**Four-arm tensile tester for coated cloth**

**Who and why**
- Laboratories that test roofing and tent membranes.
- Such cloth carries load in two directions at once. A one-way test doesn't show how it behaves.
- They need a planar biaxial tensile tester: four arms pull a flat cross-shaped sample while a camera watches its centre.

**Sample**
- Coated glass cloth about 1 mm thick, arms 200 mm wide, inner corners of 40 mm radius.

**Performance**
- Pull: 10 kN on each arm, on all four together. Peaks of 12.5 kN must do no damage.
- Speed: up to 300 mm/min, and down to 0.01 mm/min for creep.
- Travel: at least 90 mm on each arm.
- Stretch: 30% of the free length, in both directions together.
- Force reading at each arm: within 1% of full load.
- The sample's centre drifts less than 1 mm under the camera, which looks straight down.
- The pull holds when power is cut.

**Place and supply**
- Dry indoor laboratory, on 1.3 x 1.3 m of floor, connectors included.
- Mass: 700 kg at most.
- Sample 750 to 900 mm above the floor, for loading while standing.
- 220 V, 50 Hz, 16 A socket; 1.8 kW at most.
- Connects to a PC control card by a 37-pin D-sub.

**Safety**
- A stop button in reach from every side.
- Electrical equipment to IEC 60204-1.

**Volume, cost and maker**
- 20 a year, built to order.
- Works cost: 25,000 euro at most.
- We are a small builder of testing machines with our own machine and sheet metal shop.
- There is no money for casting patterns or moulds.
- Our one gantry mill is shared, so few pieces may depend on it.

# The design

**Four pulls that must cancel**

Each arm pulls 10 kN, and the opposite arm pulls back. The floor sees only weight, so the force loop has to close inside the machine. The worst case is all four arms at full pull together.

The centre must stay still, so both ends of each direction have to move. One screw with left-hand and right-hand threads could drive two opposite arms with one motor. But two such screws would cross at the centre, and neither could correct a sample that stretches unevenly. I give each arm its own screw and servo motor.

**Fitting an arm into 650 mm**

Half of the floor limit is 650 mm. The best place for the screw is in line with the sample, but its free end then runs inward past the nut by the whole travel. The force cell has to stay clear of it. That adds 90 mm of travel and 34 mm of nut to each arm: 1,120 + 2 x 124 = 1,368 mm, which is too long.

So the screw lies low, 62 mm above the table, and runs under the cell. The cell's axis is at 139 mm, close to the sample at 131 mm. The price is a pitching moment on the crosshead of 10 kN x 77 mm = 770 N m. This is the design's main compromise.

An in-line motor loses for the same reason. The end plate's outer face is 480 mm from the centre. A 120 mm motor and a two-stage reducer of about 60 mm reach 660 mm. A worm gearbox turns the motor sideways, and everything on the arm stays over the 1,120 mm table.

**Guiding the pull**

Each arm runs on two size 20 rails, 240 mm apart. The grip rides on two blocks and the crosshead on four more, with the cell between them. The cell therefore carries no grip weight, and the grip's own offset puts only 10 kN x 8 mm = 80 N m of pitch on its blocks. Their friction does enter the force reading.

The crosshead is a 50 x 16 mm bar with a 41 x 20 mm keel, and a saddle 126 mm long over each rail. The bar alone would twist about 6.6 mrad between the drive plate and the blocks; with the keel it is about 1.2 mrad. The nut has six ball circuits because it shares the pitch.

One block per rail under the crosshead would save eight blocks. But at the 12 kN trip it would see an estimated 345 N m against 333 N m static, and the nut would be overloaded too. So each rail has two, 74 mm apart. A 12.5 kN peak pitches the crosshead with 12.5 kN x 77 mm = 963 N m, and a block then carries at most 963 / (2 x 0.074) = 6,500 N of its 52 kN static.

**Screw, worm and motor**

The ball screw is 25 x 5 mm. At 90% efficiency, 10 kN needs 10,000 x 0.005 / (2π x 0.9) = 8.8 N m, against the gearbox's 40 N m. The ratio is 50:1, so 300 mm/min is 60 rpm at the screw and the motor's rated 3,000 rpm. With a worm efficiency of 30% from rest, the motor gives 0.59 of its 1.27 N m.

At 0.01 mm/min the motor turns at 0.1 rpm. Its 17-bit encoder still gives about 218 counts a second. The worm should also hold the load without power, which saves four brakes.

A torque limit can't protect the arm. At 0.7 N m it allows 12 kN with the worm at 30%, but 24 kN at 60%. A signal board therefore reads the cells and stops the arm at 12 kN of pull or 0.8 kN of push.

The screw's thrust goes into a pedestal 22 mm thick, through a 51104 thrust bearing preloaded against a 6904. A 12.5 kN peak at 62 mm tips the pedestal with 775 N m. Two M12 screws from below join its two M10s to hold it down.

**Holding cloth without tearing it**

Five M10 screws pull down each clamp bar. The bar rocks on a heel 14 mm behind the screws, while the rubber pads lie 37.5 mm before the heel. At 27 kN a screw, the pads get 5 x 27 x 14 / 37.5 = 50 kN. With two faces, 10 kN takes a friction of 0.10, and a 12.5 kN peak 0.12. Whether the coating gives that isn't shown: it has to be measured on the rubber, and too slippery a cloth needs other pads. The screws stand behind the pads, so the cloth has open slots only behind its gripped strip.

**Travel, and grips that could collide**

At rest, opposite jaws are 334 mm apart. Each arm moves 44 mm in and 56 mm out between its limit switches, with 3 mm spare beyond each.

The bars are 300 mm long and start 167 mm from the centre, so neighbours touch when both are 17 mm in. A third switch on each arm reports 12 mm in. The board blocks inward travel while an X grip and a Y grip are both there.

**Plate, tube and sheet for twenty machines**

A cast bed would need a pattern, so the table is a 30 mm steel plate, milled and ground to 24.5 mm. It closes the force loop at about 13 MPa over its full width, even without help from the rail plates: 10 kN x 143 mm over 1,120 x 24.5²/6.

The rails stand 80 mm above the table on steel flats. The Y flats run past the centre; the X flats stop short of them, and are short enough for an ordinary mill. Only the table, the two long flats and the welded stand's top need the gantry.

Crosshead, jaw, pedestal and end plate are milled from bar or plate. Crosshead and jaw have welded-on pieces, so their seats are cut after welding and stress relief. The stand is 60 mm square tube. Panels, limit flags and switch bases are cut from sheet or plate, which needs no tooling.

Rails, blocks, ball screws, gearboxes, motors, drives, switchgear and the camera arm are bought. The 10 kN cell is made to order, as stock cells of this body end at 7.5 kN.

**Cables that move and cables that don't**

Only the cell leads travel with the arms. Each loops in 10 mm conduit to a slot in the table, where a split grip holds it. Motor and encoder leads drop through the same slot. The drives and the signal board stand on a plate low in the stand. Air enters through the side panels and leaves by a fan at the rear.

**Letting each part find its place**

The stand is levelled and the table bolted on. One rail plate of each pair is dowelled. The crosshead, run along the rails, sets the other parallel before its screws are tightened.

The pinned pedestal alone places the ball screw. The nut is tightened with the carriage run up to the pedestal, and the end plate where the gearbox settles on the shaft. The jaw is screwed to its blocks last, so that the cell isn't bent.

For service, the panels lift off keyhole studs and the electrics plate slides out at the front.

**Check against the brief**

- **10 kN on each arm:** to be tested. A crosshead block carries at most 770 / (2 x 0.074) = 5,200 N of its 52 kN static. The nut still tilts by about 2 mrad, which shortens its life; by how much has to be worked out before release.
- **12.5 kN peaks without damage:** to be tested. The blocks have ample room. The order for the 10 kN cell must call for 12.5 kN without damage. For the nut I estimate a tilt of 2.5 mrad: 1.5 from the crosshead's twist, 0.7 from the drive plate and 0.3 from the blocks. With one block per rail it would tilt by 4 mrad at 10 kN, and its worst ball would be close to its static limit: 10 / 72 = 14% from the pull, the other 86% from the tilt. At the peak that becomes 86% x 2.5 / 4 + 12.5 / 72 = 71% of the limit.
- **300 mm/min:** met, at the motor's rated speed. **0.01 mm/min:** to be tested.
- **Travel:** met, 100 mm against 90, for one direction at a time; with both directions together, the corner switches leave 68 mm. The crosshead's two blocks per rail keep this travel: the rail ends 459.5 mm from the centre, and the grip's block, fully out, at 248 + 59 = 307 mm. That leaves 152.5 mm for two blocks of 71 mm. **Stretch:** met; 112 mm over the 348 mm between the pads is 32%.
- **Force within 1%, and centre drift:** to be tested. The camera does look straight down, its lens 280 mm above the sample.
- **Pull held without power:** to be tested; there is no brake behind the worm. If it creeps, each motor needs one.
- **Floor space:** met, 1,156 mm of 1,300 from the front feet to the end of the camera plug. The mains and PC plugs, with their leads, have 179 mm behind their sockets.
- **Mass:** met by estimate, about 600 kg of the 700 allowed, of which the table is about 240 kg.
- **Sample:** met; the grips are drawn for 1 mm cloth, their 300 mm pads take its 200 mm arms, and its 40 mm corners end 140 mm from the centre, short of the jaws.
- **Sample height:** met, 828 mm, between 750 and 900.
- **Supply:** met by calculation. Four arms at full pull and speed need at most 4 x 185 = 740 W at the motor shafts, and the two control supplies are rated at 51 W together. Of the 1,800 W, 1,009 W are left for losses, more than the shafts' whole output.
- **PC connection:** met, by a D-sub 37 socket in the rear panel.
- **Stop buttons:** met, on three corners, so that every side has one.
- **IEC 60204-1:** to be tested. With one channel and one contactor, a welded contactor would leave no stop button able to halt the arms. So two contactors stand in series. A safety relay reads two contacts on each stop button, and lets the machine start only if both contactors have opened.
- **Cost:** not costed. The plate table, worm gearboxes without brakes and bought units serve it; the extra blocks and the safer stop circuit add to it. Parts and hours must be priced against the 25,000 euro before release.

design.py (build123d, millimetres) builds the pieces and their assembly, and ends with product, the parts list, where each made piece names the folder of its shop programs. Its other words: bodies: what moves as one, the first standing still; joins: how the copies of a body hold; joints: a tree, each at 0 in the pose drawn; couples: gears, screws, belts and cables; cables: drawn only; order: each copy with the way it comes from, and how far; show: about six seconds of the product at work; bends: pressed aside as the other moves; yearly: how many are made in a year; spec: the ratings, loads, sizes and flows of such a product; drives: what moves each axis; tools: tool points with their payload. Part 1 of 3:

FILE: design.py
"""Four-arm planar biaxial tensile tester. In an arm's frame x runs outward from the table's centre, y across the arm, and z up from the table's top."""

import math
from functools import cache

from build123d import *


# Metric threads and ISO 4762 heads
PITCH = {3: 0.5, 4: 0.7, 5: 0.8, 6: 1, 8: 1.25, 10: 1.5, 12: 1.75, 16: 2}
TAP_DRILL = {3: 2.5, 4: 3.3, 5: 4.2, 6: 5, 8: 6.8, 10: 8.5, 12: 10.2, 16: 14}
CLEAR = {3: 3.4, 4: 4.5, 5: 5.5, 6: 6.6, 8: 9, 10: 11, 12: 13}
COUNTERBORE = {5: 9.5, 6: 11, 8: 14.5, 10: 17.5, 12: 19}
HEAD = {3: 5.5, 4: 7, 5: 8.5, 6: 10, 8: 13, 10: 16, 12: 18}
HEX_KEY = {3: 2.5, 4: 3, 5: 4, 6: 5, 8: 6, 10: 8, 12: 10}
DRILL_POINT = 140
TAP_RUN_OUT = 3  # pitches of drilled hole under a blind thread
CHIP_ROOM, JIG_CHIP_ROOM = 2, 0.5  # drilled hole under a reamed one
LEAD_IN = 0.5
WELD_STOCK = 1  # cut from each seat after welding

# Axes
AXES = ("x1", "y1", "x2", "y2")
STROKE_IN, STROKE_OUT, OVERTRAVEL = 44, 56, 3  # to the limit switches, and free beyond each
CORNER_ZONE = 12  # neighbouring grips would meet 17 in; only one of the two may come in further than this
RATED_PULL, PEAK_PULL = 10000, 12500  # N on each arm
PULL_TRIP, PUSH_TRIP = PEAK_PULL - 500, 800  # N at the cell, at which the signal board stops the arm
SCREW_LEAD = 5
WORM_RATIO, MOTOR_RPM = 50, 3000

# Table
TABLE, TABLE_EDGE = 1120, 1
TABLE_Z, UNDER_THREAD = 697, 12
TABLE_T = 24.5  # 30 plate, milled and ground on both sides
TABLE_SCREWS = [(538, y) for y in (-500, -250, 250, 500)]
CABLE_SLOT_AT, CABLE_SLOT = (470, -158), (46, 26)
CORNER_HOLES, CORNER_HOLE_D = [(-433, 433), (-283, 343)], 40

# Split cord grips and glands under the table
CORD_SEATS = {"cell": (-16, 10), "motor": (-1, 7), "encoder": (7.5, 6)}  # place along the split, cable diameter
CORD_ENDS, CORD_W, CORD_CAP_W, CORD_T, CORD_SQUEEZE, CORD_THREAD = (-33, 22), 31, 21, 12, 0.4, 11
CORD_MOUNTS, CORD_SCREW_X = [(-24, 24), (14, 24)], (-27, 16)
GLAND_D, GLAND_PITCH = 16, 1.5

# Side plates, rails and guide blocks (profile rail size 20, six rows of balls)
RAIL_Y, FRAME_END = 120, 460
SIDE_T, SIDE_H = 25, 80
SIDE_GAP, RAIL_SHOULDER = 0.5, 3  # between short and long plate; height of the rail's datum edge
SIDE_START = RAIL_Y + SIDE_T / 2 + SIDE_GAP
SIDE_SCREWS, SIDE_THREAD = (170, 290, 410), 24  # M10 from under the table
LONG_SCREWS = [side * x for side in (-1, 1) for x in SIDE_SCREWS]
SHORT_DOWELS, LONG_DOWELS = (210, 370), (-370, 370)  # one plate of each pair is dowelled; the crosshead sets the other parallel to it
DOWEL_D, DOWEL_L, DOWEL_DEPTH = 8, 30, 16
DOWEL_SLOT_L = DOWEL_D + 2  # the first dowel places the plate; the second stands in a slot and only aims it
RAIL_W, RAIL_H, RAIL_WAIST, RAIL_PITCH, RAIL_SINK, RAIL_THREAD, RAIL_GAP = 20, 18, 14.6, 60, 8.5, 13, 0.5
LONG_RAIL_HOLES = [-430 + RAIL_PITCH * i for i in range(15)]
SHORT_RAIL_HOLES = [180 + RAIL_PITCH * i for i in range(5)]
PLUG_T = 2.5
BLOCK_L, BLOCK_STEEL, BLOCK_W, BLOCK_H, BLOCK_GAP, BLOCK_THREAD = 71, 52, 44, 30, 4.6, 6
BLOCK_HOLES = [(x, y) for x in (-18, 18) for y in (-16, 16)]
CARRIER_HOLES = [(x, side * RAIL_Y + y) for side in (-1, 1) for x, y in BLOCK_HOLES]
DECK_Z = SIDE_H + BLOCK_H

# End plate. It floats on its screws, so that the gearbox centres itself on the ball screw.
END_T, END_W, END_H, END_CROWN = 20, 2 * RAIL_Y + SIDE_T, 100, 90
END_SCREW_Z, END_SINK, END_THREAD = (22, 62), 8.5, 16
END_LIFT = 0.5  # clear of the table

# Grip; x from the jaw's front edge
JAW_X, JAW_L, JAW_W, JAW_T, JAW_BLOCK_X, JAW_SCREW_SEAT = 167, 300, 70, 17, 45.5, 4.7
RECESS_X, RECESS_W, RECESS_DEPTH = 19.5, 31, 6
STRIP_W, STRIP_T, STRIP_SCREW_Y = 30.8, 8, 86
PAD_T, PAD_SQUEEZE, PAD_HOLE = 2, 0.2, 10
PAD_W, PAD_LET_IN = 25, 1.3  # 90 Shore A, between two lips of the strip that take its shear
BAR_W, BAR_T, BAR_HEEL_X, BAR_RELIEF, BAR_LIP = 65, 26, 50, 6.5, 8
BAR_PIVOT_X, BAR_PIVOT_RELIEF = 57, 0.5
CLAMP_SCREWS = [(43, 50 * i) for i in range(-2, 3)]
M5_SINK, M8_SINK, M10_SINK, M12_SINK = 5.2, 8.2, 10.2, 12.2
SPECIMEN_W, SPECIMEN_T, SPECIMEN_R, SPECIMEN_NOTCH = 200, 1, 40, 12
SPECIMEN_L = 2 * (JAW_X + BAR_HEEL_X) - 1
STRIP_Z = DECK_Z + JAW_T - RECESS_DEPTH
SPECIMEN_Z = STRIP_Z + STRIP_T + PAD_T - PAD_SQUEEZE
UPPER_PAD_Z = SPECIMEN_Z + SPECIMEN_T - PAD_SQUEEZE
BAR_Z = DECK_Z + JAW_T
BAR_RECESS = UPPER_PAD_Z + PAD_T + STRIP_T - BAR_Z
TOP_Z = BAR_Z + BAR_T
LUG_T, LUG_W, LUG_LET_IN, WELD_PLAY = 20, 60, 2.5, 0.2
LUG_X = JAW_X + JAW_W - LUG_LET_IN
LUG_BEVEL = 6  # takes the weld before the lug, which is dressed flush under the clamp bar's heel

# S-shaped load cell, M12 at both ends
CELL_L, CELL_W, CELL_T, CELL_END, CELL_SLOT, CELL_Z = 76.2, 50.8, 19.1, 12.7, 11, 139
CELL_WINDOW = (13, 37.8)
CELL_GLAND, CELL_TAIL, CELL_COVER_T = 14, 16, 1.6
CELL_X = LUG_X + LUG_T + CELL_L / 2
CELL_TURNS = [(0, 180, 0), (0, 180, 0), (0, 0, 180), (0, 0, 0)]

# Crosshead and the drive plate that carries nut and cell
DRIVE_T, DRIVE_W, DRIVE_FOOT, DRIVE_NECK = 20, 52, 30, 48
DRIVE_X = CELL_X + CELL_L / 2 - WELD_STOCK
DRIVE_BACK = DRIVE_X + DRIVE_T
NUT_X = DRIVE_BACK - WELD_STOCK
CROSS_W, CROSS_L, CROSS_T = 50, 300, 16
CROSS_X = DRIVE_BACK - CROSS_W / 2
KEEL_W, KEEL_L, KEEL_H = 41, 2 * RAIL_Y - BLOCK_W, 20  # stiffens the bar against twist
CROSS_BLOCKS = (-37, 37)  # two blocks on each rail, against the pull's pitching moment
CROSS_HOLES = [(block + x, y) for block in CROSS_BLOCKS for x, y in CARRIER_HOLES]
SADDLE_L, SADDLE_LIP = CROSS_BLOCKS[1] - CROSS_BLOCKS[0] + BLOCK_STEEL, 10  # one over each rail; its lip is the blocks' datum edge
SADDLE_Y = (KEEL_L / 2 - SADDLE_LIP, RAIL_Y + 26)
KEEL_Z = DECK_Z - KEEL_H

# Ball screw 25 x 5 with a DIN 69051 flanged nut
SCREW_Z, SCREW_D, SCREW_TIP, JOURNAL_D, DRIVE_END_D = 62, 25, 234, 20, 18
JOURNAL_L, LOCK_THREAD_L, SCREW_TAIL, SCREW_KEY_AT = 38, 13, 128, 94
NUT_D, NUT_FLANGE_D, NUT_FLANGE_T, NUT_FLATS, NUT_PCD, NUT_THREAD = 40, 62, 10, 48, 51, 13
NUT_L = 63  # six ball circuits
NUT_BORE = NUT_D + 0.6  # the nut centres itself on the screw before its flange is tightened
NUT_SEAT_TOP, CELL_SEAT_FOOT = NUT_FLANGE_D / 2 + 1, CELL_Z - SCREW_Z - 10  # above the screw's axis
LOW_HEAD = 4  # DIN 7984 M6
NUT_HOLES = [(NUT_PCD / 2 * math.sin(math.radians(a)), NUT_PCD / 2 * math.cos(math.radians(a))) for a in (0, 45, 135, 180, 225, 315)]

# Screw support. The lock nut preloads two bearings across its web: a 6904 on the inner side guides, a 51104 on the outer side takes the pull.
SUPPORT_X, SUPPORT_T, SUPPORT_W, SUPPORT_H, SUPPORT_CHAMFER = 422, 22, 60, 90, 4
SUPPORT_FOOT_W, SUPPORT_FOOT_H, SUPPORT_SCREW_Y = 116, 18, 46
SUPPORT_ANCHOR_Y, SUPPORT_ANCHOR_THREAD = 20, 18  # M12 from under the table, against the pull's tipping moment
SUPPORT_DOWEL_Y, SUPPORT_WEB, SUPPORT_THROAT = 6, 4, 21
SPRING_PIN_D, SPRING_PIN_L, SPRING_PIN_WALL, SPRING_PIN_CHAMFER, SPRING_PIN_SLOT = DOWEL_D, 40, 1.5, 1.8, 0.96  # ISO 8752, its slot in line with the pull
BEARING_D, BEARING_B, SPACER_BORE, SPACER_T = 37, 9, 32, 1
BEARING_SEAT = BEARING_D - 0.02  # N7
THRUST_D, THRUST_H, THRUST_BALL, THRUST_BALLS, THRUST_SEAT = 35, 10, 7 / 32 * IN, 13, 36
SLEEVE_D, SLEEVE_BORE, SLEEVE_L, SLEEVE_EDGE = 38, JOURNAL_D + 0.1, 3, 0.3
LOCK_NUT_D, LOCK_NUT_L = 32, 9.6
THRUST_AT = BEARING_B + SPACER_T + SUPPORT_WEB

# Worm gearbox, size 040: pilot 60 and four M6 on 75 at the output
BOX_CENTRES, BOX_HALF_L, BOX_HALF_T, BOX_UP, BOX_DOWN, BOX_FLANGE_T = 40, 50, 35.5, 71.5, 50, 7
BOX_FACE, BOX_HUB, BOX_PILOT, BOX_PCD, BOX_THREAD, BOX_SINK, BOX_INPUT = 36.5, 39, 60, 75, 11, 9, 78
BOX_X = FRAME_END + END_T + BOX_FACE
WORM_STUB_D, WORM_STUB_END, WORM_CAP_L = 14, 84, 29

# AC servo motor, 60 frame: pilot 50, four M5 on 70, shaft 14
MOTOR_W, MOTOR_PILOT, MOTOR_PCD, MOTOR_FLANGE, MOTOR_BODY, MOTOR_COVER, MOTOR_SHAFT_D = 60, 50, 70, 8, 82, 38, 14
MOTOR_KEY_AT = 17
MOTOR_TIES, TIE_L, TIE_POCKET = [(x, y) for x in (-17.5, 17.5) for y in (-26.5, 26.5)], 6, 3.5
TIE_SEATS = (-MOTOR_BODY, TIE_POCKET - MOTOR_BODY - MOTOR_COVER)  # four screws hold the end shield, four the cover
OUTLET_AT, OUTLET_WAY = (-14, -94, -30), (-1, 0.5, -3)
CONDUIT_D, CONDUIT_BORE, CONDUIT_L, CONDUIT_SEAT = 21, 16.5, 78, 6

# Limit switches and their flag: inner limit and corner zone on one base, outer limit on the other
LIMIT_SIDE = (-1, -1, 1, 1)
SWITCH_L, SWITCH_W, SWITCH_EAR, SWITCH_HOLES = 36, 18, 12, [(19, -5.5), (19, 5.5)]
SWITCH_Y, SWITCH_GAP, SWITCH_PITCH = 88, 2, STROKE_IN - CORNER_ZONE
BASE_T, BASE_L, BASE_SIDES, BASE_SCREWS = 5, 88, (-25, 12), [(-25, -16), (25, -16)]
BASE_SETTING = 2  # each way, less than the overtravel
BASE_HOLES = [(side * (SWITCH_PITCH / 2 + x), y) for side in (-1, 1) for x, y in SWITCH_HOLES]
TIP_LEAD, HEEL_LEAD = 4, 9  # a switch trips this far ahead of the flag's flat foot, at its cut tip and at its bent heel
FLAG_T, FLAG_W, FLAG_TOP, FLAG_FOOT, FLAG_X, FLAG_HOLES, FLAG_THREAD = 4, 16, 49, 37, -CROSS_W / 2 - HEEL_LEAD, (-42, -30), 8
FLAG_H = KEEL_Z - BASE_T - SWITCH_W - SWITCH_GAP
FLAG_TIP, FLAG_HEEL = CROSS_X + FLAG_X - FLAG_FOOT, CROSS_X + FLAG_X - 1.5 * FLAG_T  # the ends of its flat foot
BASE_X = (FLAG_TIP - TIP_LEAD - STROKE_IN + SWITCH_PITCH / 2, FLAG_HEEL + HEEL_LEAD + STROKE_OUT + SWITCH_PITCH / 2)
GLAND_X, GLAND_HOLES = sum(BASE_X) / 2, [(0, -3.3), (-2, 0), (2, 0)]

# Controls in boxes on the table, with a stop button in reach of every side
CASE_W, CASE_H, CASE_SPLIT, CASE_WALL, CASE_SCREWS, CASE_THREAD = 68, 75, 45, 2.5, [(-20, 20), (20, -20)], 8
BUTTON_HOLE, BUTTON_PITCH = 22.3, 66
CONTROL_BOX_AT, CONTROL_ENTRIES, CONTROL_ENTRY_D = (412, -478), [(i * BUTTON_PITCH, 0) for i in (-1, 0, 1)], 22  # under isolator, start and stop
STOP_BOX_XY, STOP_BOX_CORNERS, STOP_ENTRY, STOP_ENTRY_D = 506, (0, 2), (-20, -20), 13

# Stand
TUBE, TUBE_WALL, TUBE_R, STAND = 60, 5, 8, 1106
TOP_WALL, TOP_R = 8, 12  # thick for the table's screws
STAND_MID = (STAND - TUBE) / 2
FOOT_PLATE_Z, FOOT_PLATE_T, FOOT_H, FOOT_STUD = 60, 16, 35, 80
LEG_Z = FOOT_PLATE_Z + FOOT_PLATE_T
TOP_RAIL_Z, LOW_RAIL_Z = TABLE_Z - TABLE_T - TUBE / 2 + WELD_STOCK, 120
LEG_L = TOP_RAIL_Z - TUBE / 2 - LEG_Z
LOW_RAIL_L, BEARER_X = STAND - 2 * TUBE, 200
PANEL_T, PANEL_W, PANEL_H, PANEL_R = 2, 1090, 566, 4
PANEL_Z = (TOP_RAIL_Z + LOW_RAIL_Z) / 2
PANEL_SCREW_X = (-440, 0, 440)
PANEL_HOLES = [(x, z - PANEL_Z) for z in (LOW_RAIL_Z, TOP_RAIL_Z) for x in PANEL_SCREW_X]
VENT, VENTS = (70, 5), [(90 * i, -140 + 14 * j) for i in range(-2, 3) for j in range(5)]
HANGER_X, HANGER_NECK, HANGER_HEAD, PANEL_LIFT = (-300, 300), 6, 10, 6  # each panel hangs by two keyholes until it is lifted
HANGERS = [(x, TOP_RAIL_Z - PANEL_Z) for x in HANGER_X]
PULLS, PULL_CUT, PULL_DEPTH = [(x, 140) for x in HANGER_X], (90, 32), 22
FAN_AT, FAN_W, FAN_T, FAN_PITCH = (0, 100), 120, 25, 105
FAN_SLOTS = [(10 * j, 2 * round(math.sqrt(56**2 - (10 * j) ** 2))) for j in range(-5, 6)]
INLET_AT, INLET_CUT, INLET_PITCH = (-400, -130), (32, 25), 42  # IEC 60320 C20
LINK_AT, LINK_CUT, LINK_PITCH = (110, -130), (56, 12), 63.5  # D-sub 37
CAMERA_SOCKET_AT, SOCKET_HOLE = (400, -130), 16.2  # GX16

# Electrics
TRAY_W, TRAY_L, TRAY_T = 980, 1080, 4
TRAY_Z = LOW_RAIL_Z + TUBE / 2 + TRAY_T
TRAY_SCREW_Y = (-460, 0, 460)
TRAY_SCREWS = [(x, y) for x in (-BEARER_X, BEARER_X) for y in TRAY_SCREW_Y]
SERVO_AT, SERVO_L, SERVO_W, SERVO_H, SERVO_PITCH, SERVO_PLUG_H = (330, -158), 150, 45, 130, 162, 16
SERVO_PLUGS = {"command": -54, "mains": -16, "motor": 22, "encoder": 56}
DIN_AT, DIN_L, DIN_PITCH, DIN_H = (265, -340), 370, 350, 7.5  # top hat rail 35 x 7.5
MODULES = {"Safety relay": (157, 22.5, 114), "Second contactor": (122, 45, 78), "Breaker": (80, 36, 68), "Contactor": (30, 45, 78),
           "Terminal block": (-30, 56, 42), "Control supply": (-90, 35, 56), "Signal supply": (-140, 18, 56)}  # place on the rail, width, height
FILTER_AT, FILTER_PITCH, FILTER_H = (320, -245), 86, 38
EARTH_AT, BOND_AT, EARTH_TAG_T, EARTH_WASHER_T = (430, 400), (430, 250), 1, 1.2
PANEL_STUD_AT = (BOND_AT[1], 0)
EAR_T = 3
BOARD_L, BOARD_W, BOARD_T, STANDOFF_H = 180, 110, 1.6, 10
BOARD_HOLES = [(x, y) for x in (-85, 0, 85) for y in (-50, 50)] + [(0, 0)]
CHANNEL_X = (60, 20, -60, -20)
CELL_PLUG_Y, LIMIT_PLUG_Y, LIMIT_PLUG_DX, SERVO_PLUG_Y = -46, 13, (-12.5, 0, 12.5), 26
POWER_PLUG_AT, LINK_PLUG_AT = (72, 46), (-42, 45)
BRACKET_Y, BRACKET_T, BRACKET_L, BRACKET_H, BRACKET_TOP, BRACKET_FOOT = -130, 2, 170, 70, 40, 22
BRACKET_HOLES, BRACKET_SOCKET_X = [(14, -70), (14, 70)], -23
TRAY_M4 = [
    *[(x * c - SERVO_AT[1] * s, x * s + SERVO_AT[1] * c) for c, s in ((1, 0), (0, 1), (-1, 0), (0, -1)) for x in (SERVO_AT[0] - SERVO_PITCH / 2, SERVO_AT[0] + SERVO_PITCH / 2)],
    *[(FILTER_AT[0] + side * FILTER_PITCH / 2, FILTER_AT[1]) for side in (-1, 1)],
]
DIN_SCREWS = [(DIN_AT[0] + side * DIN_PITCH / 2, DIN_AT[1]) for side in (-1, 1)]
BRACKET_SCREWS = [(y, BRACKET_Y - x) for x, y in BRACKET_HOLES]

# Gas spring arm at the far corner
BOOM_AT, BOOM_SCREW_X, BOOM_PLATE_T, BOOM_BASE_H = (-345, 505), 38, 8, 12
BOOM_REACH, BOOM_HEADING, BOOM_RISE, BOOM_PIVOT_H = 180, -73, 68, 27
BOOM_L, BOOM_SLOPE = 280, 50
LENS_END, LENS_Z, LENS_DISTANCE, STALK_END = 110, 16.5, 280, (16, 0, -5)  # the camera looks straight down on the specimen's centre

ON_FLOOR = (Align.CENTER, Align.CENTER, Align.MIN)
HANGING = (Align.CENTER, Align.CENTER, Align.MAX)
CUT = Mode.SUBTRACT
OUTWARD, INWARD = Plane.YZ.location, Plane.YZ.location * Rot(0, 180, 0)  # z along +x or -x, y up
ACROSS, UPSIDE_DOWN = Rot(-90, 0, 0), Rot(180, 0, 0)  # z along +y, z down


def turned(points, arm):
    """Points of an arm's plan in the table's plan."""
    c, s = ((1, 0), (0, 1), (-1, 0), (0, -1))[arm]
    return [(x * c - y * s, x * s + y * c) for x, y in points]


def on_all_arms(points):
    return [p for arm in range(4) for p in turned(points, arm)]


def square_pattern(pcd):
    """Four places on a circle, at 45 degrees."""
    return on_all_arms([(pcd / 2 * math.sqrt(0.5),) * 2])


def under_control_box(points):
    return [(CONTROL_BOX_AT[0] + x, CONTROL_BOX_AT[1] + y) for x, y in points]


def under_stop_boxes(points):
    return [p for corner in STOP_BOX_CORNERS for p in turned([(STOP_BOX_XY + x, STOP_BOX_XY + y) for x, y in points], corner)]


SUPPORT_MID = SUPPORT_X + SUPPORT_T / 2
TABLE_BOLTS = on_all_arms(TABLE_SCREWS)
TABLE_SIDE_SCREWS = on_all_arms([(x, side * RAIL_Y) for side in (-1, 1) for x in SIDE_SCREWS])
TABLE_SIDE_DOWELS = [p for arm, row in ((0, SHORT_DOWELS), (2, SHORT_DOWELS), (1, LONG_DOWELS)) for p in turned([(x, -RAIL_Y) for x in row], arm)]
TABLE_SUPPORT_SCREWS = on_all_arms([(SUPPORT_MID, side * SUPPORT_SCREW_Y) for side in (-1, 1)])
TABLE_SUPPORT_DOWELS = on_all_arms([(SUPPORT_MID, side * SUPPORT_DOWEL_Y) for side in (-1, 1)])
TABLE_BASE_SCREWS = [p for arm, side in enumerate(LIMIT_SIDE) for p in turned([(base + x, side * (SWITCH_Y + y)) for base in BASE_X for x, y in BASE_SCREWS], arm)]
TABLE_CASE_SCREWS = under_control_box(CASE_SCREWS) + under_stop_boxes(CASE_SCREWS)
TABLE_ENTRIES = [(under_control_box(CONTROL_ENTRIES), CONTROL_ENTRY_D), (under_stop_boxes([STOP_ENTRY]), STOP_ENTRY_D)]
TABLE_ANCHORS = on_all_arms([(SUPPORT_MID, side * SUPPORT_ANCHOR_Y) for side in (-1, 1)])
TABLE_GLANDS = [p for arm, side in enumerate(LIMIT_SIDE) for p in turned([(GLAND_X, side * SWITCH_Y)], arm)]
TABLE_CORD_MOUNTS = on_all_arms([(CABLE_SLOT_AT[0] + x, CABLE_SLOT_AT[1] + y) for x, y in CORD_MOUNTS]) + [(CORNER_HOLES[0][0] + x, CORNER_HOLES[0][1] + y) for x, y in CORD_MOUNTS]
TABLE_BOOM_SCREWS = [(BOOM_AT[0] + side * BOOM_SCREW_X, BOOM_AT[1]) for side in (-1, 1)]
TRAY_STUDS = on_all_arms([BOND_AT]) + [EARTH_AT]


# Features: each works at the open part's current locations

def slab(x, y, z, mode=Mode.ADD):
    """A box between the limits x, y and z."""
    with Locations((sum(x) / 2, sum(y) / 2, sum(z) / 2)):
        Box(abs(x[1] - x[0]), abs(y[1] - y[0]), abs(z[1] - z[0]), mode=mode)


def rod(d, start, end, mode=Mode.ADD):
    """A cylinder along z."""
    with Locations((0, 0, (start + end) / 2)):
        Cylinder(d / 2, abs(end - start), mode=mode)


def span(width):
    return -width / 2, width / 2


def point_length(d):
    return d / 2 / math.tan(math.radians(DRILL_POINT / 2))


def drilled(d, depth):
    rod(d, -depth, 0, CUT)
    with Locations((0, 0, -depth)):
        Cone(0, d / 2, point_length(d), align=HANGING, mode=CUT)


def tapped(m, depth):
    drilled(TAP_DRILL[m], depth + TAP_RUN_OUT * PITCH[m])
    rod(m, -depth, 0, CUT)


def lead_in(d):
    Cone(d / 2 - LEAD_IN, d / 2 + LEAD_IN, 2 * LEAD_IN, align=HANGING, mode=CUT)


def reamed(d, depth, chip_room=CHIP_ROOM):
    drilled(d - 0.2, depth + chip_room)
    rod(d, -depth, 0, CUT)
    lead_in(d)


def counterbored(m, sink, depth):
    CounterBoreHole(CLEAR[m] / 2, COUNTERBORE[m] / 2, sink, depth)


# Table and cross frame

def table_plan():
    with BuildSketch() as plan:
        RectangleRounded(TABLE, TABLE, 3)
        with PolarLocations(0, 4), Locations(CABLE_SLOT_AT):
            SlotOverall(*CABLE_SLOT, mode=CUT)
        with Locations(*CORNER_HOLES):
            Circle(CORNER_HOLE_D / 2, mode=CUT)
        for places, d in TABLE_ENTRIES:
            with Locations(*places):
                Circle(d / 2, mode=CUT)
        with Locations(*TABLE_GLANDS):
            Circle((GLAND_D - GLAND_PITCH) / 2, mode=CUT)
    return plan.sketch


def make_table():
    with BuildPart() as table:
        extrude(table_plan(), amount=-TABLE_T)
        chamfer(table.faces().sort_by(Axis.Z)[-1].edges(), TABLE_EDGE)
        with Locations(*[Pos(*p, -TABLE_T) * UPSIDE_DOWN for p in (*TABLE_CORD_MOUNTS, BOND_AT)]):
            tapped(5, UNDER_THREAD)
        with Locations(*TABLE_GLANDS):
            rod(GLAND_D, -TABLE_T, UNDER_THREAD - TABLE_T, CUT)
        with Locations(*TABLE_CASE_SCREWS):
            tapped(4, CASE_THREAD)
        with Locations(*TABLE_BOLTS):
            counterbored(8, M8_SINK, TABLE_T)
        for places, d in ((TABLE_SIDE_SCREWS, CLEAR[10]), (TABLE_SUPPORT_SCREWS, 10), (TABLE_BASE_SCREWS, 5), (TABLE_BOOM_SCREWS, 6), (TABLE_ANCHORS, CLEAR[12])):
            with Locations(*places):
                Hole(d / 2)
        with Locations(*TABLE_SIDE_DOWELS):
            reamed(DOWEL_D, DOWEL_DEPTH, JIG_CHIP_ROOM)
        with Locations(*TABLE_SUPPORT_DOWELS):
            Hole(DOWEL_D / 2)
            lead_in(DOWEL_D)
    return table.part


def side_plate(start, rail_holes, screws, dowels, ends, chip_room=CHIP_ROOM):
    with BuildPart() as plate:
        slab((start, FRAME_END), span(SIDE_T), (0, SIDE_H))
        slab((start, FRAME_END), (RAIL_W / 2, SIDE_T / 2), (SIDE_H, SIDE_H + RAIL_SHOULDER))
        with Locations(*[(x, 0, SIDE_H) for x in rail_holes]):
            tapped(5, RAIL_THREAD)
        with Locations(*[Pos(x, 0) * UPSIDE_DOWN for x in screws]):
            tapped(10, SIDE_THREAD)
        with Locations(Pos(dowels[0], 0) * UPSIDE_DOWN):
            reamed(DOWEL_D, DOWEL_DEPTH, chip_room)
        with BuildSketch(), Locations((dowels[1], 0)):
            SlotOverall(DOWEL_SLOT_L, DOWEL_D)
        extrude(amount=DOWEL_DEPTH, mode=CUT)
        chamfer(plate.edges(Select.LAST).group_by(Axis.Z)[0], LEAD_IN)
        with Locations(*ends), Locations(*[(0, z, FRAME_END) for z in END_SCREW_Z]):
            tapped(8, END_THREAD)
    return plate.part


def make_long_side_plate():
    return side_plate(-FRAME_END, LONG_RAIL_HOLES, LONG_SCREWS, LONG_DOWELS, (OUTWARD, INWARD), JIG_CHIP_ROOM)


def make_short_side_plate():
    return side_plate(SIDE_START, SHORT_RAIL_HOLES, SIDE_SCREWS, SHORT_DOWELS, (OUTWARD,))


def end_plate_outline():
    half = [(END_W / 2, END_LIFT), (END_W / 2, SIDE_H), (END_CROWN / 2, END_H)]
    return half + [(-x, y) for x, y in half[::-1]]


def make_end_plate():
    """Lies on its inner face."""
    with BuildPart() as plate:
        with BuildSketch():
            Polygon(*end_plate_outline(), align=None)
        extrude(amount=END_T)
        with Locations((0, SCREW_Z)):
            Hole(BOX_PILOT / 2)
            with Locations(Pos(0, 0, END_T), UPSIDE_DOWN):
                lead_in(BOX_PILOT)
            with Locations(UPSIDE_DOWN), Locations(*square_pattern(BOX_PCD)):
                counterbored(6, BOX_SINK, END_T)
        with Locations(*[(x, z, END_T) for x in span(2 * RAIL_Y) for z in END_SCREW_Z]):
            counterbored(8, END_SINK, END_T)
    return plate.part


def support_outline():
    w, foot = SUPPORT_W / 2, SUPPORT_FOOT_W / 2
    half = [(foot, 0), (foot, SUPPORT_FOOT_H), (w, SUPPORT_FOOT_H), (w, SUPPORT_H - SUPPORT_CHAMFER), (w - SUPPORT_CHAMFER, SUPPORT_H)]
    return half + [(-x, y) for x, y in half[::-1]]


def make_screw_support():
    """Lies on its outer face."""
    with BuildPart() as support:
        with BuildSketch():
            Polygon(*support_outline(), align=None)
        extrude(amount=SUPPORT_T)
        with Locations((0, SCREW_Z, SUPPORT_T)):
            CounterBoreHole(SUPPORT_THROAT / 2, BEARING_SEAT / 2, BEARING_B + SPACER_T)
            lead_in(BEARING_SEAT)
        with Locations(Pos(0, SCREW_Z) * UPSIDE_DOWN):
            rod(THRUST_SEAT, THRUST_AT - SUPPORT_T, 0, CUT)
            lead_in(THRUST_SEAT)
        with Locations(*[Pos(side * SUPPORT_SCREW_Y, SUPPORT_FOOT_H, SUPPORT_T / 2) * ACROSS for side in (-1, 1)]):
            counterbored(10, M10_SINK, SUPPORT_FOOT_H)
        with Locations(Pos(0, 0, SUPPORT_T / 2) * Rot(90, 0, 0)):
            with GridLocations(2 * SUPPORT_DOWEL_Y, 0, 2, 1):
                reamed(DOWEL_D, DOWEL_DEPTH)
            with GridLocations(2 * SUPPORT_ANCHOR_Y, 0, 2, 1):
                tapped(12, SUPPORT_ANCHOR_THREAD)
    return support.part


def ring(outside, bore, length, edge=0.0):
    with BuildPart() as part:
        with BuildSketch():
            Circle(outside / 2)
            Circle(bore / 2, mode=CUT)
        extrude(amount=length)
        if edge:
            chamfer(part.edges().filter_by(GeomType.CIRCLE), edge)
    return part.part


def make_bearing_spacer():
    """Seats the 6904's outer ring, and keeps its inner ring clear of the web."""
    return ring(BEARING_D - 0.4, SPACER_BORE, SPACER_T)


def make_bearing_sleeve():
    """Backs the 51104's shaft washer, and overhangs its seat to keep dirt out."""
    with BuildPart() as sleeve:
        rod(SLEEVE_D, 0, SLEEVE_L)
        chamfer(sleeve.edges().sort_by(Axis.Z)[0], SLEEVE_EDGE)
        Hole(SLEEVE_BORE / 2)
        chamfer(sleeve.faces().sort_by(Axis.Z)[-1].edges(), SLEEVE_EDGE)
    return sleeve.part


# Carriage and grip

def make_crosshead():
    with BuildPart() as crosshead:
        Box(CROSS_W, CROSS_L, CROSS_T, align=ON_FLOOR)
        for side in (-1, 1):
            slab(span(SADDLE_L), (side * SADDLE_Y[0], side * SADDLE_Y[1]), (0, CROSS_T))
            slab(span(SADDLE_L), (side * SADDLE_Y[0], side * KEEL_L / 2), (-SADDLE_LIP, 0))
        slab((-CROSS_W / 2, KEEL_W - CROSS_W / 2), span(KEEL_L), (-KEEL_H, 0))
        slab((CROSS_W / 2 - DRIVE_T, CROSS_W / 2), span(DRIVE_NECK + WELD_PLAY), (-KEEL_H, CROSS_T), CUT)
        with Locations((0, 0, CROSS_T)), Locations(*CROSS_HOLES):
            counterbored(5, M5_SINK, CROSS_T)
        with Locations(UPSIDE_DOWN), Locations(*[(FLAG_X - x, side * SWITCH_Y, KEEL_H) for side in (-1, 1) for x in FLAG_HOLES]):
            tapped(4, FLAG_THREAD)
    return crosshead.part


def make_drive_plate():
    """Lies on its inner face, the origin on the screw's axis. Its neck slides into the crosshead's notch."""
    with BuildPart() as plate:
        with BuildSketch():
            with Locations((0, DRIVE_FOOT - SCREW_Z)):
                Rectangle(DRIVE_W, TOP_Z - DRIVE_FOOT, align=(Align.CENTER, Align.MIN))
            with Locations((0, (KEEL_Z + DECK_Z + CROSS_T) / 2 - SCREW_Z)), GridLocations(DRIVE_W, 0, 2, 1):
                Rectangle(DRIVE_W - DRIVE_NECK, KEEL_H + CROSS_T + WELD_PLAY, mode=CUT)
        extrude(amount=DRIVE_T)
        slab(span(DRIVE_W), (DRIVE_FOOT - SCREW_Z, NUT_SEAT_TOP), (DRIVE_T - WELD_STOCK, DRIVE_T), CUT)
        slab(span(DRIVE_W), (CELL_SEAT_FOOT, TOP_Z - SCREW_Z), (0, WELD_STOCK), CUT)
        with Locations((0, 0, DRIVE_T - WELD_STOCK)):
            Hole(NUT_BORE / 2)
            lead_in(NUT_BORE)
            with Locations(*NUT_HOLES):
                tapped(6, NUT_THREAD)
        with Locations((0, CELL_Z - SCREW_Z, DRIVE_T)):
            counterbored(12, M12_SINK, DRIVE_T)
    return plate.part


def make_lower_jaw():
    with BuildPart() as jaw:
        with BuildSketch(Plane.XZ):
            Rectangle(JAW_W, JAW_T, align=Align.MIN)
            with Locations((RECESS_X, JAW_T)):
                Rectangle(RECESS_W, 2 * RECESS_DEPTH, mode=CUT)
        extrude(amount=JAW_L / 2, both=True)
        slab((JAW_W - LUG_LET_IN, JAW_W), span(LUG_W + WELD_PLAY), (0, JAW_T), CUT)
        with BuildSketch(Plane.XZ), Locations((JAW_W - LUG_LET_IN, JAW_T)):
            Polygon((0, 0), (-LUG_BEVEL, 0), (0, -LUG_BEVEL), align=None)
        extrude(amount=LUG_W / 2 - LUG_BEVEL, both=True, mode=CUT)
        with Locations(*[(JAW_W - LUG_LET_IN, y, JAW_T) for y in span(LUG_W - 2 * LUG_BEVEL)]):
            Cone(0, LUG_BEVEL, LUG_BEVEL, align=HANGING, mode=CUT)
        with Locations((JAW_BLOCK_X, 0, JAW_T)), Locations(*CARRIER_HOLES):
            counterbored(5, JAW_T - JAW_SCREW_SEAT, JAW_T)
        with Locations(*CLAMP_SCREWS):
            Hole(10 / 2)
        with Locations((RECESS_X, 0)), GridLocations(0, 2 * STRIP_SCREW_Y, 1, 2):
            Hole(5 / 2)
    return jaw.part


def make_pull_lug():
    """Lies on the face that meets the cell, the origin on the cell's axis."""
    with BuildPart() as lug:
        slab(span(LUG_W), (DECK_Z - CELL_Z, TOP_Z - CELL_Z), (0, LUG_T))
        with Locations((0, 0, LUG_T)):
            counterbored(12, M12_SINK, LUG_T)
    return lug.part


def make_clamp_bar():
    """Rocks on its heel, so that the screws squeeze the pads."""
    front, back = RECESS_X - RECESS_W / 2, RECESS_X + RECESS_W / 2
    with BuildPart() as bar:
        with BuildSketch(Plane.XZ):
            Polygon((0, BAR_LIP), (front, BAR_LIP), (front, BAR_RECESS), (back, BAR_RECESS), (back, BAR_RELIEF), (BAR_HEEL_X, BAR_RELIEF),
                    (BAR_HEEL_X, BAR_PIVOT_RELIEF), (BAR_PIVOT_X, BAR_PIVOT_RELIEF), (BAR_PIVOT_X, 0), (BAR_W, 0), (BAR_W, BAR_T), (0, BAR_T), align=None)
        extrude(amount=JAW_L / 2, both=True)
        with Locations((0, 0, BAR_T)):
            with Locations(*CLAMP_SCREWS):
                counterbored(10, M10_SINK, BAR_T)
            with Locations((RECESS_X, 0)), GridLocations(0, 2 * STRIP_SCREW_Y, 1, 2):
                counterbored(8, M8_SINK, BAR_T)
    return bar.part


def strip_blank():
    """The pad lies in a groove on top."""
    with BuildPart() as strip:
        Box(STRIP_W, JAW_L, STRIP_T + PAD_LET_IN, align=ON_FLOOR)
        slab(span(PAD_W), span(JAW_L), (STRIP_T, STRIP_T + PAD_LET_IN), CUT)
    return strip.part


def make_upper_strip():
    with BuildPart() as strip:
        add(strip_blank())
        with GridLocations(0, 2 * STRIP_SCREW_Y, 1, 2):
            Hole(8 / 2)
    return strip.part


def make_lower_strip():
    with BuildPart() as strip:
        add(strip_blank())
        with Locations((0, 0, STRIP_T)), GridLocations(0, 2 * STRIP_SCREW_Y, 1, 2):
            counterbored(5, M5_SINK, STRIP_T)
    return strip.part


def make_jaw_pad():
    with BuildPart() as pad:
        with BuildSketch():
            Rectangle(PAD_W, JAW_L)
            with GridLocations(0, 2 * STRIP_SCREW_Y, 1, 2):
                Circle(PAD_HOLE / 2, mode=CUT)
        extrude(amount=PAD_T)
    return pad.part


def make_specimen():
    with BuildPart() as specimen:
        with BuildSketch() as cross:
            Rectangle(SPECIMEN_L, SPECIMEN_W)
            Rectangle(SPECIMEN_W, SPECIMEN_L)
            fillet(cross.vertices().sort_by_distance((0, 0, 0))[:4], SPECIMEN_R)
            with PolarLocations(0, 4), Locations(*[(JAW_X + x + SPECIMEN_NOTCH / 2, y) for x, y in CLAMP_SCREWS]):
                SlotCenterToCenter(SPECIMEN_NOTCH, SPECIMEN_NOTCH, mode=CUT)  # room for the clamp screws
        extrude(amount=SPECIMEN_T)
    return specimen.part


def z_bend(t, width, height, top, foot):
    """Sheet bent to a Z at an inside radius of t: the foot runs to +x on z = 0, the top to -x."""
    with BuildPart() as sheet:
        with BuildSketch(Plane.XZ) as section:
            Polygon((-t / 2, 0), (foot, 0), (foot, t), (t / 2, t), (t / 2, height), (-top, height), (-top, height - t), (-t / 2, height - t), align=None)
            for corner, radius in (((-t / 2, 0), 2 * t), ((t / 2, height), 2 * t), ((t / 2, t), t), ((-t / 2, height - t), t)):
                fillet(section.vertices().sort_by_distance(corner)[0], radius)
        extrude(amount=width / 2, both=True)
    return sheet.part


def make_limit_flag():
    with BuildPart() as flag:
        add(z_bend(FLAG_T, FLAG_W, FLAG_H, FLAG_TOP, FLAG_FOOT))
        with Locations(*[(x, 0, FLAG_H) for x in FLAG_HOLES]):
            Hole(CLEAR[4] / 2)
    return flag.part


def make_switch_base():
    """Takes two switches back to back; its slots trim the point where they trip."""
    with BuildPart() as base:
        with BuildSketch():
            with Locations((0, sum(BASE_SIDES) / 2)):
                RectangleRounded(BASE_L, BASE_SIDES[1] - BASE_SIDES[0], 2)
            with Locations(*BASE_SCREWS):
                SlotCenterToCenter(2 * BASE_SETTING, CLEAR[5], mode=CUT)
        extrude(amount=BASE_T)
        with Locations(*BASE_HOLES):
            Hole(3 / 2)
    return base.part


# Stand and electrics

def tube(length, wall=TUBE_WALL, radius=TUBE_R):
    """Square tube along y."""
    with BuildPart() as part:
        with BuildSketch(Plane.XZ):
            RectangleRounded(TUBE, TUBE, radius)
            RectangleRounded(TUBE - 2 * wall, TUBE - 2 * wall, radius - wall, mode=CUT)
        extrude(amount=length / 2, both=True)
    return part.part


def make_top_rail():
    with BuildPart() as rail:
        add(tube(STAND, TOP_WALL, TOP_R))
        with BuildSketch():
            Polygon((TUBE, -(STAND + TUBE) / 2), (TUBE, (STAND + TUBE) / 2), (-STAND_MID, 0), align=None)  # the mitres
        extrude(amount=TUBE, both=True, mode=Mode.INTERSECT)
        slab(span(TUBE), span(STAND), (TUBE / 2 - WELD_STOCK, TUBE / 2), CUT)
        with Locations(*[(x - STAND_MID, y, TUBE / 2) for x, y in TABLE_SCREWS]):
            Hole(8 / 2, TOP_R)
        with Locations(*[Pos(TUBE / 2, y) * OUTWARD for y in PANEL_SCREW_X + HANGER_X], Pos(-TUBE / 2, BOND_AT[1]) * INWARD):
            Hole(5 / 2, TOP_WALL)
    return rail.part


def make_low_rail():
    with BuildPart() as rail:
        add(tube(LOW_RAIL_L))
        with Locations(OUTWARD), Locations(*[(x, 0, TUBE / 2) for x in PANEL_SCREW_X]):
            Hole(5 / 2, TUBE_WALL)
    return rail.part


def make_bearer():
    with BuildPart() as bearer:
        add(tube(LOW_RAIL_L))
        with Locations(*[(0, y, TUBE / 2) for y in TRAY_SCREW_Y]):
            Hole(5 / 2, TUBE_WALL)
    return bearer.part


def make_leg():
    return tube(LEG_L)


def make_foot_plate():
    with BuildPart() as plate:
        with BuildSketch():
            RectangleRounded(TUBE, TUBE, TUBE_R)
        extrude(amount=FOOT_PLATE_T)
        Hole(16 / 2)
    return plate.part


def panel_blank():
    with BuildSketch() as blank:
        RectangleRounded(PANEL_W, PANEL_H, PANEL_R)
        with Locations(*PANEL_HOLES):
            Circle(CLEAR[6] / 2, mode=CUT)  # wide for M5, as the stand is welded
        with Locations(*HANGERS):
            with Locations((0, -PANEL_LIFT / 2)):
                SlotCenterToCenter(PANEL_LIFT, HANGER_NECK + 1, rotation=90, mode=CUT)
            with Locations((0, -PANEL_LIFT)):
                Circle((HANGER_HEAD + 1) / 2, mode=CUT)
        with Locations(*PULLS):
            Rectangle(*PULL_CUT, mode=CUT)
        with Locations(PANEL_STUD_AT):
            Circle(5 / 2, mode=CUT)
    return blank.sketch


def make_side_panel():
    with BuildPart() as panel:
        with BuildSketch():
            add(panel_blank())
            with Locations(*VENTS):
                SlotOverall(*VENT, mode=CUT)
        extrude(amount=PANEL_T)
    return panel.part


def make_front_panel():
    with BuildPart() as panel:
        extrude(panel_blank(), amount=PANEL_T)
    return panel.part


FAN_SCREWS = [(FAN_AT[0] + x, FAN_AT[1] + y) for x in span(FAN_PITCH) for y in span(FAN_PITCH)]
REAR_M3 = [(at[0] + x, at[1]) for at, pitch in ((INLET_AT, INLET_PITCH), (LINK_AT, LINK_PITCH)) for x in span(pitch)]


def make_rear_panel():
    with BuildPart() as panel:
        with BuildSketch():
            add(panel_blank())
            for y, length in FAN_SLOTS:
                with Locations((FAN_AT[0], FAN_AT[1] + y)):
                    SlotOverall(length, VENT[1], mode=CUT)
            for at, size in ((INLET_AT, INLET_CUT), (LINK_AT, LINK_CUT)):
                with Locations(at):
                    Rectangle(*size, mode=CUT)
            with Locations(CAMERA_SOCKET_AT):
                Circle(SOCKET_HOLE / 2, mode=CUT)
            with Locations(*FAN_SCREWS):
                Circle(CLEAR[4] / 2, mode=CUT)
            with Locations(*REAR_M3):
                Circle(CLEAR[3] / 2, mode=CUT)
        extrude(amount=PANEL_T)
    return panel.part


def make_electrics_plate():
    with BuildPart() as plate:
        with BuildSketch():
            RectangleRounded(TRAY_W, TRAY_L, PANEL_R)
        extrude(amount=TRAY_T)
        for places, d in ((TRAY_SCREWS, CLEAR[6]), (TRAY_M4 + DIN_SCREWS + BRACKET_SCREWS, 4), (BOARD_HOLES, 3), (TRAY_STUDS, 5)):
            with Locations(*places):
                Hole(d / 2)
    return plate.part


def make_socket_bracket():
    with BuildPart() as bracket:
        add(z_bend(BRACKET_T, BRACKET_L, BRACKET_H, BRACKET_TOP, BRACKET_FOOT))
        with Locations(*BRACKET_HOLES):
            Hole(CLEAR[4] / 2)
        with Locations(*[(BRACKET_SOCKET_X, y, BRACKET_H) for y in CHANNEL_X]):
            Hole(SOCKET_HOLE / 2)
    return bracket.part


def cord_grip_half(width):
    """The split lies on y = 0."""
    with BuildSketch() as half:
        with Locations((sum(CORD_ENDS) / 2, width / 2)):
            Rectangle(CORD_ENDS[1] - CORD_ENDS[0], abs(width))
        for x, d in CORD_SEATS.values():
            with Locations((x, 0)):
                Circle((d - CORD_SQUEEZE) / 2, mode=CUT)
    return half.sketch


def make_cord_grip():
    with BuildPart() as grip:
        extrude(cord_grip_half(CORD_W), amount=CORD_T)
        with Locations(*CORD_MOUNTS):
            Hole(CLEAR[5] / 2)
        with Locations(*[Pos(x, 0, CORD_T / 2) * Rot(90, 0, 0) for x in CORD_SCREW_X]):
            tapped(4, CORD_THREAD)
    return grip.part


def make_cord_grip_cap():
    with BuildPart() as cap:
        extrude(cord_grip_half(-CORD_CAP_W), amount=CORD_T)
        with Locations(*[Pos(x, 0, CORD_T / 2) * ACROSS for x in CORD_SCREW_X]):
            Hole(CLEAR[4] / 2)
    return cap.part


def make_signal_board():
    with BuildPart() as board:
        Box(BOARD_L, BOARD_W, BOARD_T, align=ON_FLOOR)
        with Locations(*BOARD_HOLES):
            Hole(3.2 / 2)
    return board.part


# Bought: guides

def rail_bar(start, end, play=0.0):
    w, waist, h = RAIL_W / 2 + play, RAIL_WAIST / 2 + play, RAIL_H + play
    half = [(w, 0), (w, 5), (waist, 7.5), (waist, 10.5), (w, 13), (w, h - 2), (w - 2, h)]
    with BuildPart() as bar:
        with BuildSketch(Plane.YZ.offset(start)):
            Polygon(*half, *[(-y, z) for y, z in half[::-1]], align=None)
        extrude(amount=end - start)
    return bar.part


def profile_rail(start, holes):
    with BuildPart() as rail:
        add(rail_bar(start + RAIL_GAP, FRAME_END - RAIL_GAP))
        with Locations(*[(x, 0, RAIL_H) for x in holes]):
            CounterBoreHole(3, COUNTERBORE[5] / 2, RAIL_SINK)
    return rail.part


def make_long_rail():
    return profile_rail(-FRAME_END, LONG_RAIL_HOLES)


def make_short_rail():
    return profile_rail(SIDE_START - RAIL_GAP, SHORT_RAIL_HOLES)


def make_rail_cap():
    with BuildPart() as cap:
        Cylinder(COUNTERBORE[5] / 2, PLUG_T, align=HANGING)
    return cap.part


def make_guide_block():
    with BuildPart() as block:
        slab(span(BLOCK_STEEL), span(BLOCK_W), (BLOCK_GAP + 1, BLOCK_H))
        chamfer(block.edges().filter_by(Axis.X).group_by(Axis.Z)[-1], 0.6)
        add(rail_bar(*span(BLOCK_L), 0.03), mode=CUT)
        with Locations(*BLOCK_HOLES):
            rod(5, BLOCK_H - BLOCK_THREAD, BLOCK_H, CUT)
    return block.part


def make_block_end_caps():
    """Both ball return caps with their wipers, and the bottom seals between them."""
    with BuildPart() as caps:
        slab(span(BLOCK_L - 4), span(BLOCK_W - 0.6), (BLOCK_GAP, BLOCK_H - 1.5))
        slab(span(BLOCK_L), span(BLOCK_W - 2), (BLOCK_GAP, BLOCK_H - 2.5))
        slab(span(BLOCK_STEEL), span(BLOCK_W), (BLOCK_GAP, BLOCK_H), CUT)
        slab(span(BLOCK_STEEL), span(BLOCK_W - 10), (BLOCK_GAP, BLOCK_GAP + 1))
        add(rail_bar(*span(BLOCK_L), 0.15), mode=CUT)
        with Locations(OUTWARD, INWARD), Locations((0, 22.5), (-15, 14), (15, 14)):
            rod(5.5, BLOCK_L / 2 - 2, BLOCK_L / 2, CUT)  # grease port and wiper screws
        with Locations(OUTWARD, INWARD):
            with Locations((-11, 22.5), (11, 22.5)):
                slab(span(11), span(4), (BLOCK_L / 2 - 1, BLOCK_L / 2), CUT)  # moulded pockets
            slab(span(0.6), (BLOCK_H - 2, BLOCK_H), (BLOCK_STEEL / 2, BLOCK_L / 2), CUT)  # seam
        with Locations(*[Pos(x, y, 22.5) * ACROSS for x in span(BLOCK_STEEL + 8) for y in span(BLOCK_W)]):
            rod(3, -2, 2, CUT)  # side grease ports
    return caps.part


# Bought: ball screw and bearings

def make_key(width, height, length):
    """DIN 6885 A, along z; it stands on y = 0."""
    with BuildPart() as key:
        with BuildSketch(Plane.ZX):
            SlotOverall(length, width)
        extrude(amount=height)
    return key.part


SCREW_KEY, SCREW_KEY_SEAT = (6, 6, 32), Pos(0, DRIVE_END_D / 2 - 3.5, SCREW_KEY_AT)
MOTOR_KEY, MOTOR_KEY_SEAT = (5, 5, 20), Rot(0, 0, 180) * Pos(0, MOTOR_SHAFT_D / 2 - 3, MOTOR_KEY_AT)


def make_ball_screw():
    """Along z, the bearing shoulder on z = 0 and the ball track below it."""
    tip = SCREW_TIP - SUPPORT_X
    with BuildPart() as track:
        with BuildLine():
            Helix(SCREW_LEAD, SCREW_LEAD, SCREW_D / 2)
        with BuildSketch(Plane.XZ), Locations((SCREW_D / 2, 0)):
            Polygon((0.5, -2), (0.5, 2), (-1.4, 0.6), (-1.4, -0.6), align=None)  # the ball track's gothic arch
        sweep(is_frenet=True)
    with BuildPart() as screw:
        rod(SCREW_D, tip, 0)
        rod(JOURNAL_D, 0, JOURNAL_L)
        rod(DRIVE_END_D, JOURNAL_L, SCREW_TAIL)
        ends = screw.edges().filter_by(GeomType.CIRCLE).sort_by(Axis.Z)
        chamfer([ends[0], ends[-1]], 0.8)
        with Locations(SCREW_KEY_SEAT):
            add(make_key(*SCREW_KEY), mode=CUT)
        for turn in range(int(-tip / SCREW_LEAD) - 1):
            with Locations(Pos(0, 0, tip + 3 + turn * SCREW_LEAD) * Rot(0, 0, -90)):
                add(track.part, mode=CUT)
    return screw.part


def make_ball_nut():
    """The flange seats on z = 0, the body lies below."""
    with BuildPart() as nut:
        with BuildSketch():
            Circle(NUT_FLANGE_D / 2)
            Rectangle(NUT_FLATS, NUT_FLANGE_D, mode=Mode.INTERSECT)
            with Locations(*NUT_HOLES):
                Circle(CLEAR[6] / 2, mode=CUT)
        extrude(amount=NUT_FLANGE_T)
        rod(NUT_D - 0.04, NUT_FLANGE_T - NUT_L, 0)
        chamfer(nut.edges().sort_by(Axis.Z)[0], 0.8)
        Hole(SCREW_D / 2 + 0.2)
        with Locations((0, 0, NUT_FLANGE_T), (0, 0, NUT_FLANGE_T - NUT_L)):
            Cylinder(16, 2, mode=CUT)  # wiper seats
    return nut.part


def make_inner_ring(bore, outside, width):
    with BuildPart() as inner:
        add(ring(bore + 0.3 * (outside - bore), bore, width, 0.3))
        with Locations((0, 0, width / 2)):
            Torus((bore + outside) / 4, 0.14 * (outside - bore) + 0.03, mode=CUT)
    return inner.part

def make_outer_ring(bore, outside, width, balls=12):
    """With its row of balls and both shields."""
    with BuildPart() as outer:
        add(ring(outside, outside - 0.3 * (outside - bore), width, 0.3))
        with Locations((0, 0, width / 2)), PolarLocations((bore + outside) / 4, balls, start_angle=15):
            Sphere(0.14 * (outside - bore), rotation=(0, 0, 90))
        with Locations((0, 0, 0.4), (0, 0, width - 0.8)):
            add(ring(outside - 2, bore + 0.34 * (outside - bore), 0.4))
    return outer.part


def make_thrust_washer(bore, outside):
    with BuildPart() as washer:
        add(ring(outside, bore, (THRUST_H - 0.55 * THRUST_BALL) / 2))
        fillet(washer.edges().filter_by(GeomType.CIRCLE).group_by(Axis.Z)[0], 0.3)
        with Locations((0, 0, THRUST_H / 2 + 0.02 * THRUST_BALL - 0.02)):
            Torus((JOURNAL_D + THRUST_D) / 4, 0.52 * THRUST_BALL, mode=CUT)
    return washer.part


def make_thrust_balls():
    pcd = (JOURNAL_D + THRUST_D) / 2
    with BuildPart() as balls:
        Cylinder(pcd / 2 + 0.58 * THRUST_BALL, 0.35 * THRUST_BALL)  # the cage
        Hole(pcd / 2 - 0.58 * THRUST_BALL)
        with PolarLocations(pcd / 2, THRUST_BALLS):
            Sphere(THRUST_BALL / 2)
    return balls.part


def make_sealed_bearing(bore, outside, width):
    """A bearing inside a bought unit: rings and ball row in one section."""
    radial, mid = (outside - bore) / 2, (outside + bore) / 4
    with BuildPart() as bearing:
        with BuildSketch(Plane.XZ), Locations((mid + 0.01, width / 2)):
            Rectangle(radial - 0.02, width)
            Rectangle(0.4 * radial, width, mode=CUT)
            Circle(0.29 * radial)
        revolve(axis=Axis.Z)
    return bearing.part


def make_lip_seal(bore, outside, width):
    """Its closed face is at z = width; the lip is drawn free, inside the shaft's diameter."""
    with BuildPart() as seal:
        add(ring(outside, bore + 0.4, width))
        add(ring(bore + 3, bore - 1.2, 1))
        add(ring(outside - 3, bore + 3, width - 2), mode=CUT)
    return seal.part


def make_lock_nut():
    with BuildPart() as nut:
        add(ring(LOCK_NUT_D, JOURNAL_D, LOCK_NUT_L, 0.6))
        with PolarLocations(LOCK_NUT_D / 2, 4, start_angle=45):
            Box(4, 4, LOCK_NUT_L, align=ON_FLOOR, mode=CUT)
    return nut.part


# Bought: load cell

def make_load_cell():
    slot_x = (CELL_L - CELL_SLOT) / 2 - CELL_END
    with BuildPart() as cell:
        with BuildSketch():
            Rectangle(CELL_L, CELL_W)
            with Locations((-slot_x, CELL_W / 2), (slot_x, -CELL_W / 2)):
                SlotOverall(2 * (CELL_W - CELL_END), CELL_SLOT, rotation=90, mode=CUT)
            RectangleRounded(*CELL_WINDOW, 2, mode=CUT)
        extrude(amount=CELL_T / 2, both=True)
        with Locations(OUTWARD, INWARD):
            rod(12, CELL_L / 2 - CELL_END, CELL_L / 2, CUT)
        with BuildSketch(Plane.XZ.offset(CELL_W / 2)):  # cable gland
            RegularPolygon(7, 6, major_radius=False)
        extrude(amount=5)
        with Locations(ACROSS):
            rod(12.5, -CELL_W / 2 - CELL_GLAND, -CELL_W / 2)
            rod(5, -CELL_W / 2 - CELL_GLAND, 0, CUT)
    return cell.part


def make_cell_cover():
    with BuildPart() as cover:
        with BuildSketch():
            RectangleRounded(27, CELL_W - 2, 1)
        extrude(amount=CELL_COVER_T)
        fillet(cover.edges().group_by(Axis.Z)[-1], 0.8)
        with GridLocations(18, 42, 2, 2):
            rod(4, CELL_COVER_T, CELL_COVER_T + 0.8)  # rivet heads
    return cover.part


def make_cell_tail():
    """The gland's ribbed bend guard."""
    with BuildPart() as tail:
        rod(9, 0, CELL_TAIL)
        with Locations(*[(0, 0, z) for z in range(2, CELL_TAIL, 3)]):
            rod(12, 0, 2)
        Hole(5 / 2)
    return tail.part


def make_strain_gauge():
    with BuildPart() as gauge:
        Box(8, 5, 0.3, align=HANGING)
    return gauge.part


# Bought: worm gearbox. Its hub runs along x through the origin, its worm along y above it.

WORM_AXIS = Pos(0, 0, BOX_CENTRES) * ACROSS


def make_gearbox_housing():
    top, bottom, half = BOX_UP, -BOX_DOWN, BOX_HALF_L
    with BuildPart() as housing:
        # one side frame with its four feet, then the other
        slab((21, BOX_HALF_T - 1), span(2 * half - 3), (bottom + 1.5, top - 1.5))
        for y in ((28, half), (-half, -28)):
            for z in ((top - 25, top), (bottom, bottom + 24)):
                slab((21, BOX_HALF_T), y, z)
        with BuildSketch(Plane.YZ.offset(25)), Locations((0, (top + bottom) / 2)):
            RectangleRounded(2 * half - 12, top - bottom - 12, 4)
        extrude(amount=BOX_HALF_T, mode=CUT)
        with Locations(*[(30, y, z) for y in (-35, 35) for z in (top, bottom)], *[Pos(30, y, z) * ACROSS for y in (-half, half) for z in (55, -35)]):
            Hole(6.5 / 2, 8)
        with Locations(*[(30, y, -35) for y in (-half, half)]):
            slab((0, 8), span(16), span(6.5), CUT)  # the lower feet are slotted
        for x in (24, 31):
            slab((x, x + 1.5), span(56), (top - 2, top - 0.7))  # beads between the upper feet
        with Locations(OUTWARD):
            rod(92, 0, 23)
            rod(84, 0, BOX_FACE)
            rod(BOX_PILOT - 0.04, 0, BOX_HUB)
            with Locations((0, 44)):
                rod(15, 24, BOX_FACE)
                rod(8, 32, BOX_FACE, CUT)
        mirror(about=Plane.YZ)
        # cooling fins, cross ribs and the pad for the rating plate
        with BuildSketch(*[Plane.YZ.offset(x) for x in (-14, -7, 0, 7, 14)]):
            RectangleRounded(2 * half - 5, -2 * bottom - 3, 30)
            RectangleRounded(2 * half - 5, top - 1.5, 9, align=(Align.CENTER, Align.MIN))
        extrude(amount=1.2, both=True)
        for y in (-14, -42):
            slab(span(44), (y - 1.5, y + 1.5), (50, top - 2))
        slab(span(40), (30, half - 1), (-8, 11))
        # worm barrel, seal boss and motor flange
        with Locations(WORM_AXIS):
            rod(52, -BOX_INPUT, half - 4)
            rod(54, half - 14, half)
            with PolarLocations(27.5, 3, start_angle=30):
                rod(9, half - 12, half)
                rod(5, half - 8, half, CUT)
        for start, thickness in ((half, BOX_FLANGE_T), (BOX_INPUT - 11, 11)):
            with BuildSketch(Plane.XZ.offset(start)), Locations((0, BOX_CENTRES)):
                RectangleRounded(MOTOR_W + 2, MOTOR_W + 2, 6)
            extrude(amount=thickness)
        with Locations(WORM_AXIS):
            with PolarLocations(27, 4):
                slab(span(6), span(4), (-BOX_INPUT + 11, -half - BOX_FLANGE_T))
            with Locations(*square_pattern(MOTOR_PCD)):
                rod(5, -half - BOX_FLANGE_T, -half, CUT)
                rod(5, -BOX_INPUT, -BOX_INPUT + 11, CUT)
            # rooms for the worm, its bearings and seals
            for d, start, end in ((34, -half, half), (40, 29, half), (46, 42, half), (47, -BOX_INPUT, -42), (MOTOR_PILOT, -BOX_INPUT, -BOX_INPUT + 4)):
                rod(d, start, end, CUT)
        with Locations(OUTWARD):
            for d, reach in ((76, 16), (55, 29), (42, BOX_HUB)):
                rod(d, -reach, reach, CUT)
        with Locations(OUTWARD, INWARD), Locations(*square_pattern(BOX_PCD)):
            rod(6, BOX_FACE - BOX_THREAD, BOX_FACE, CUT)
    return housing.part
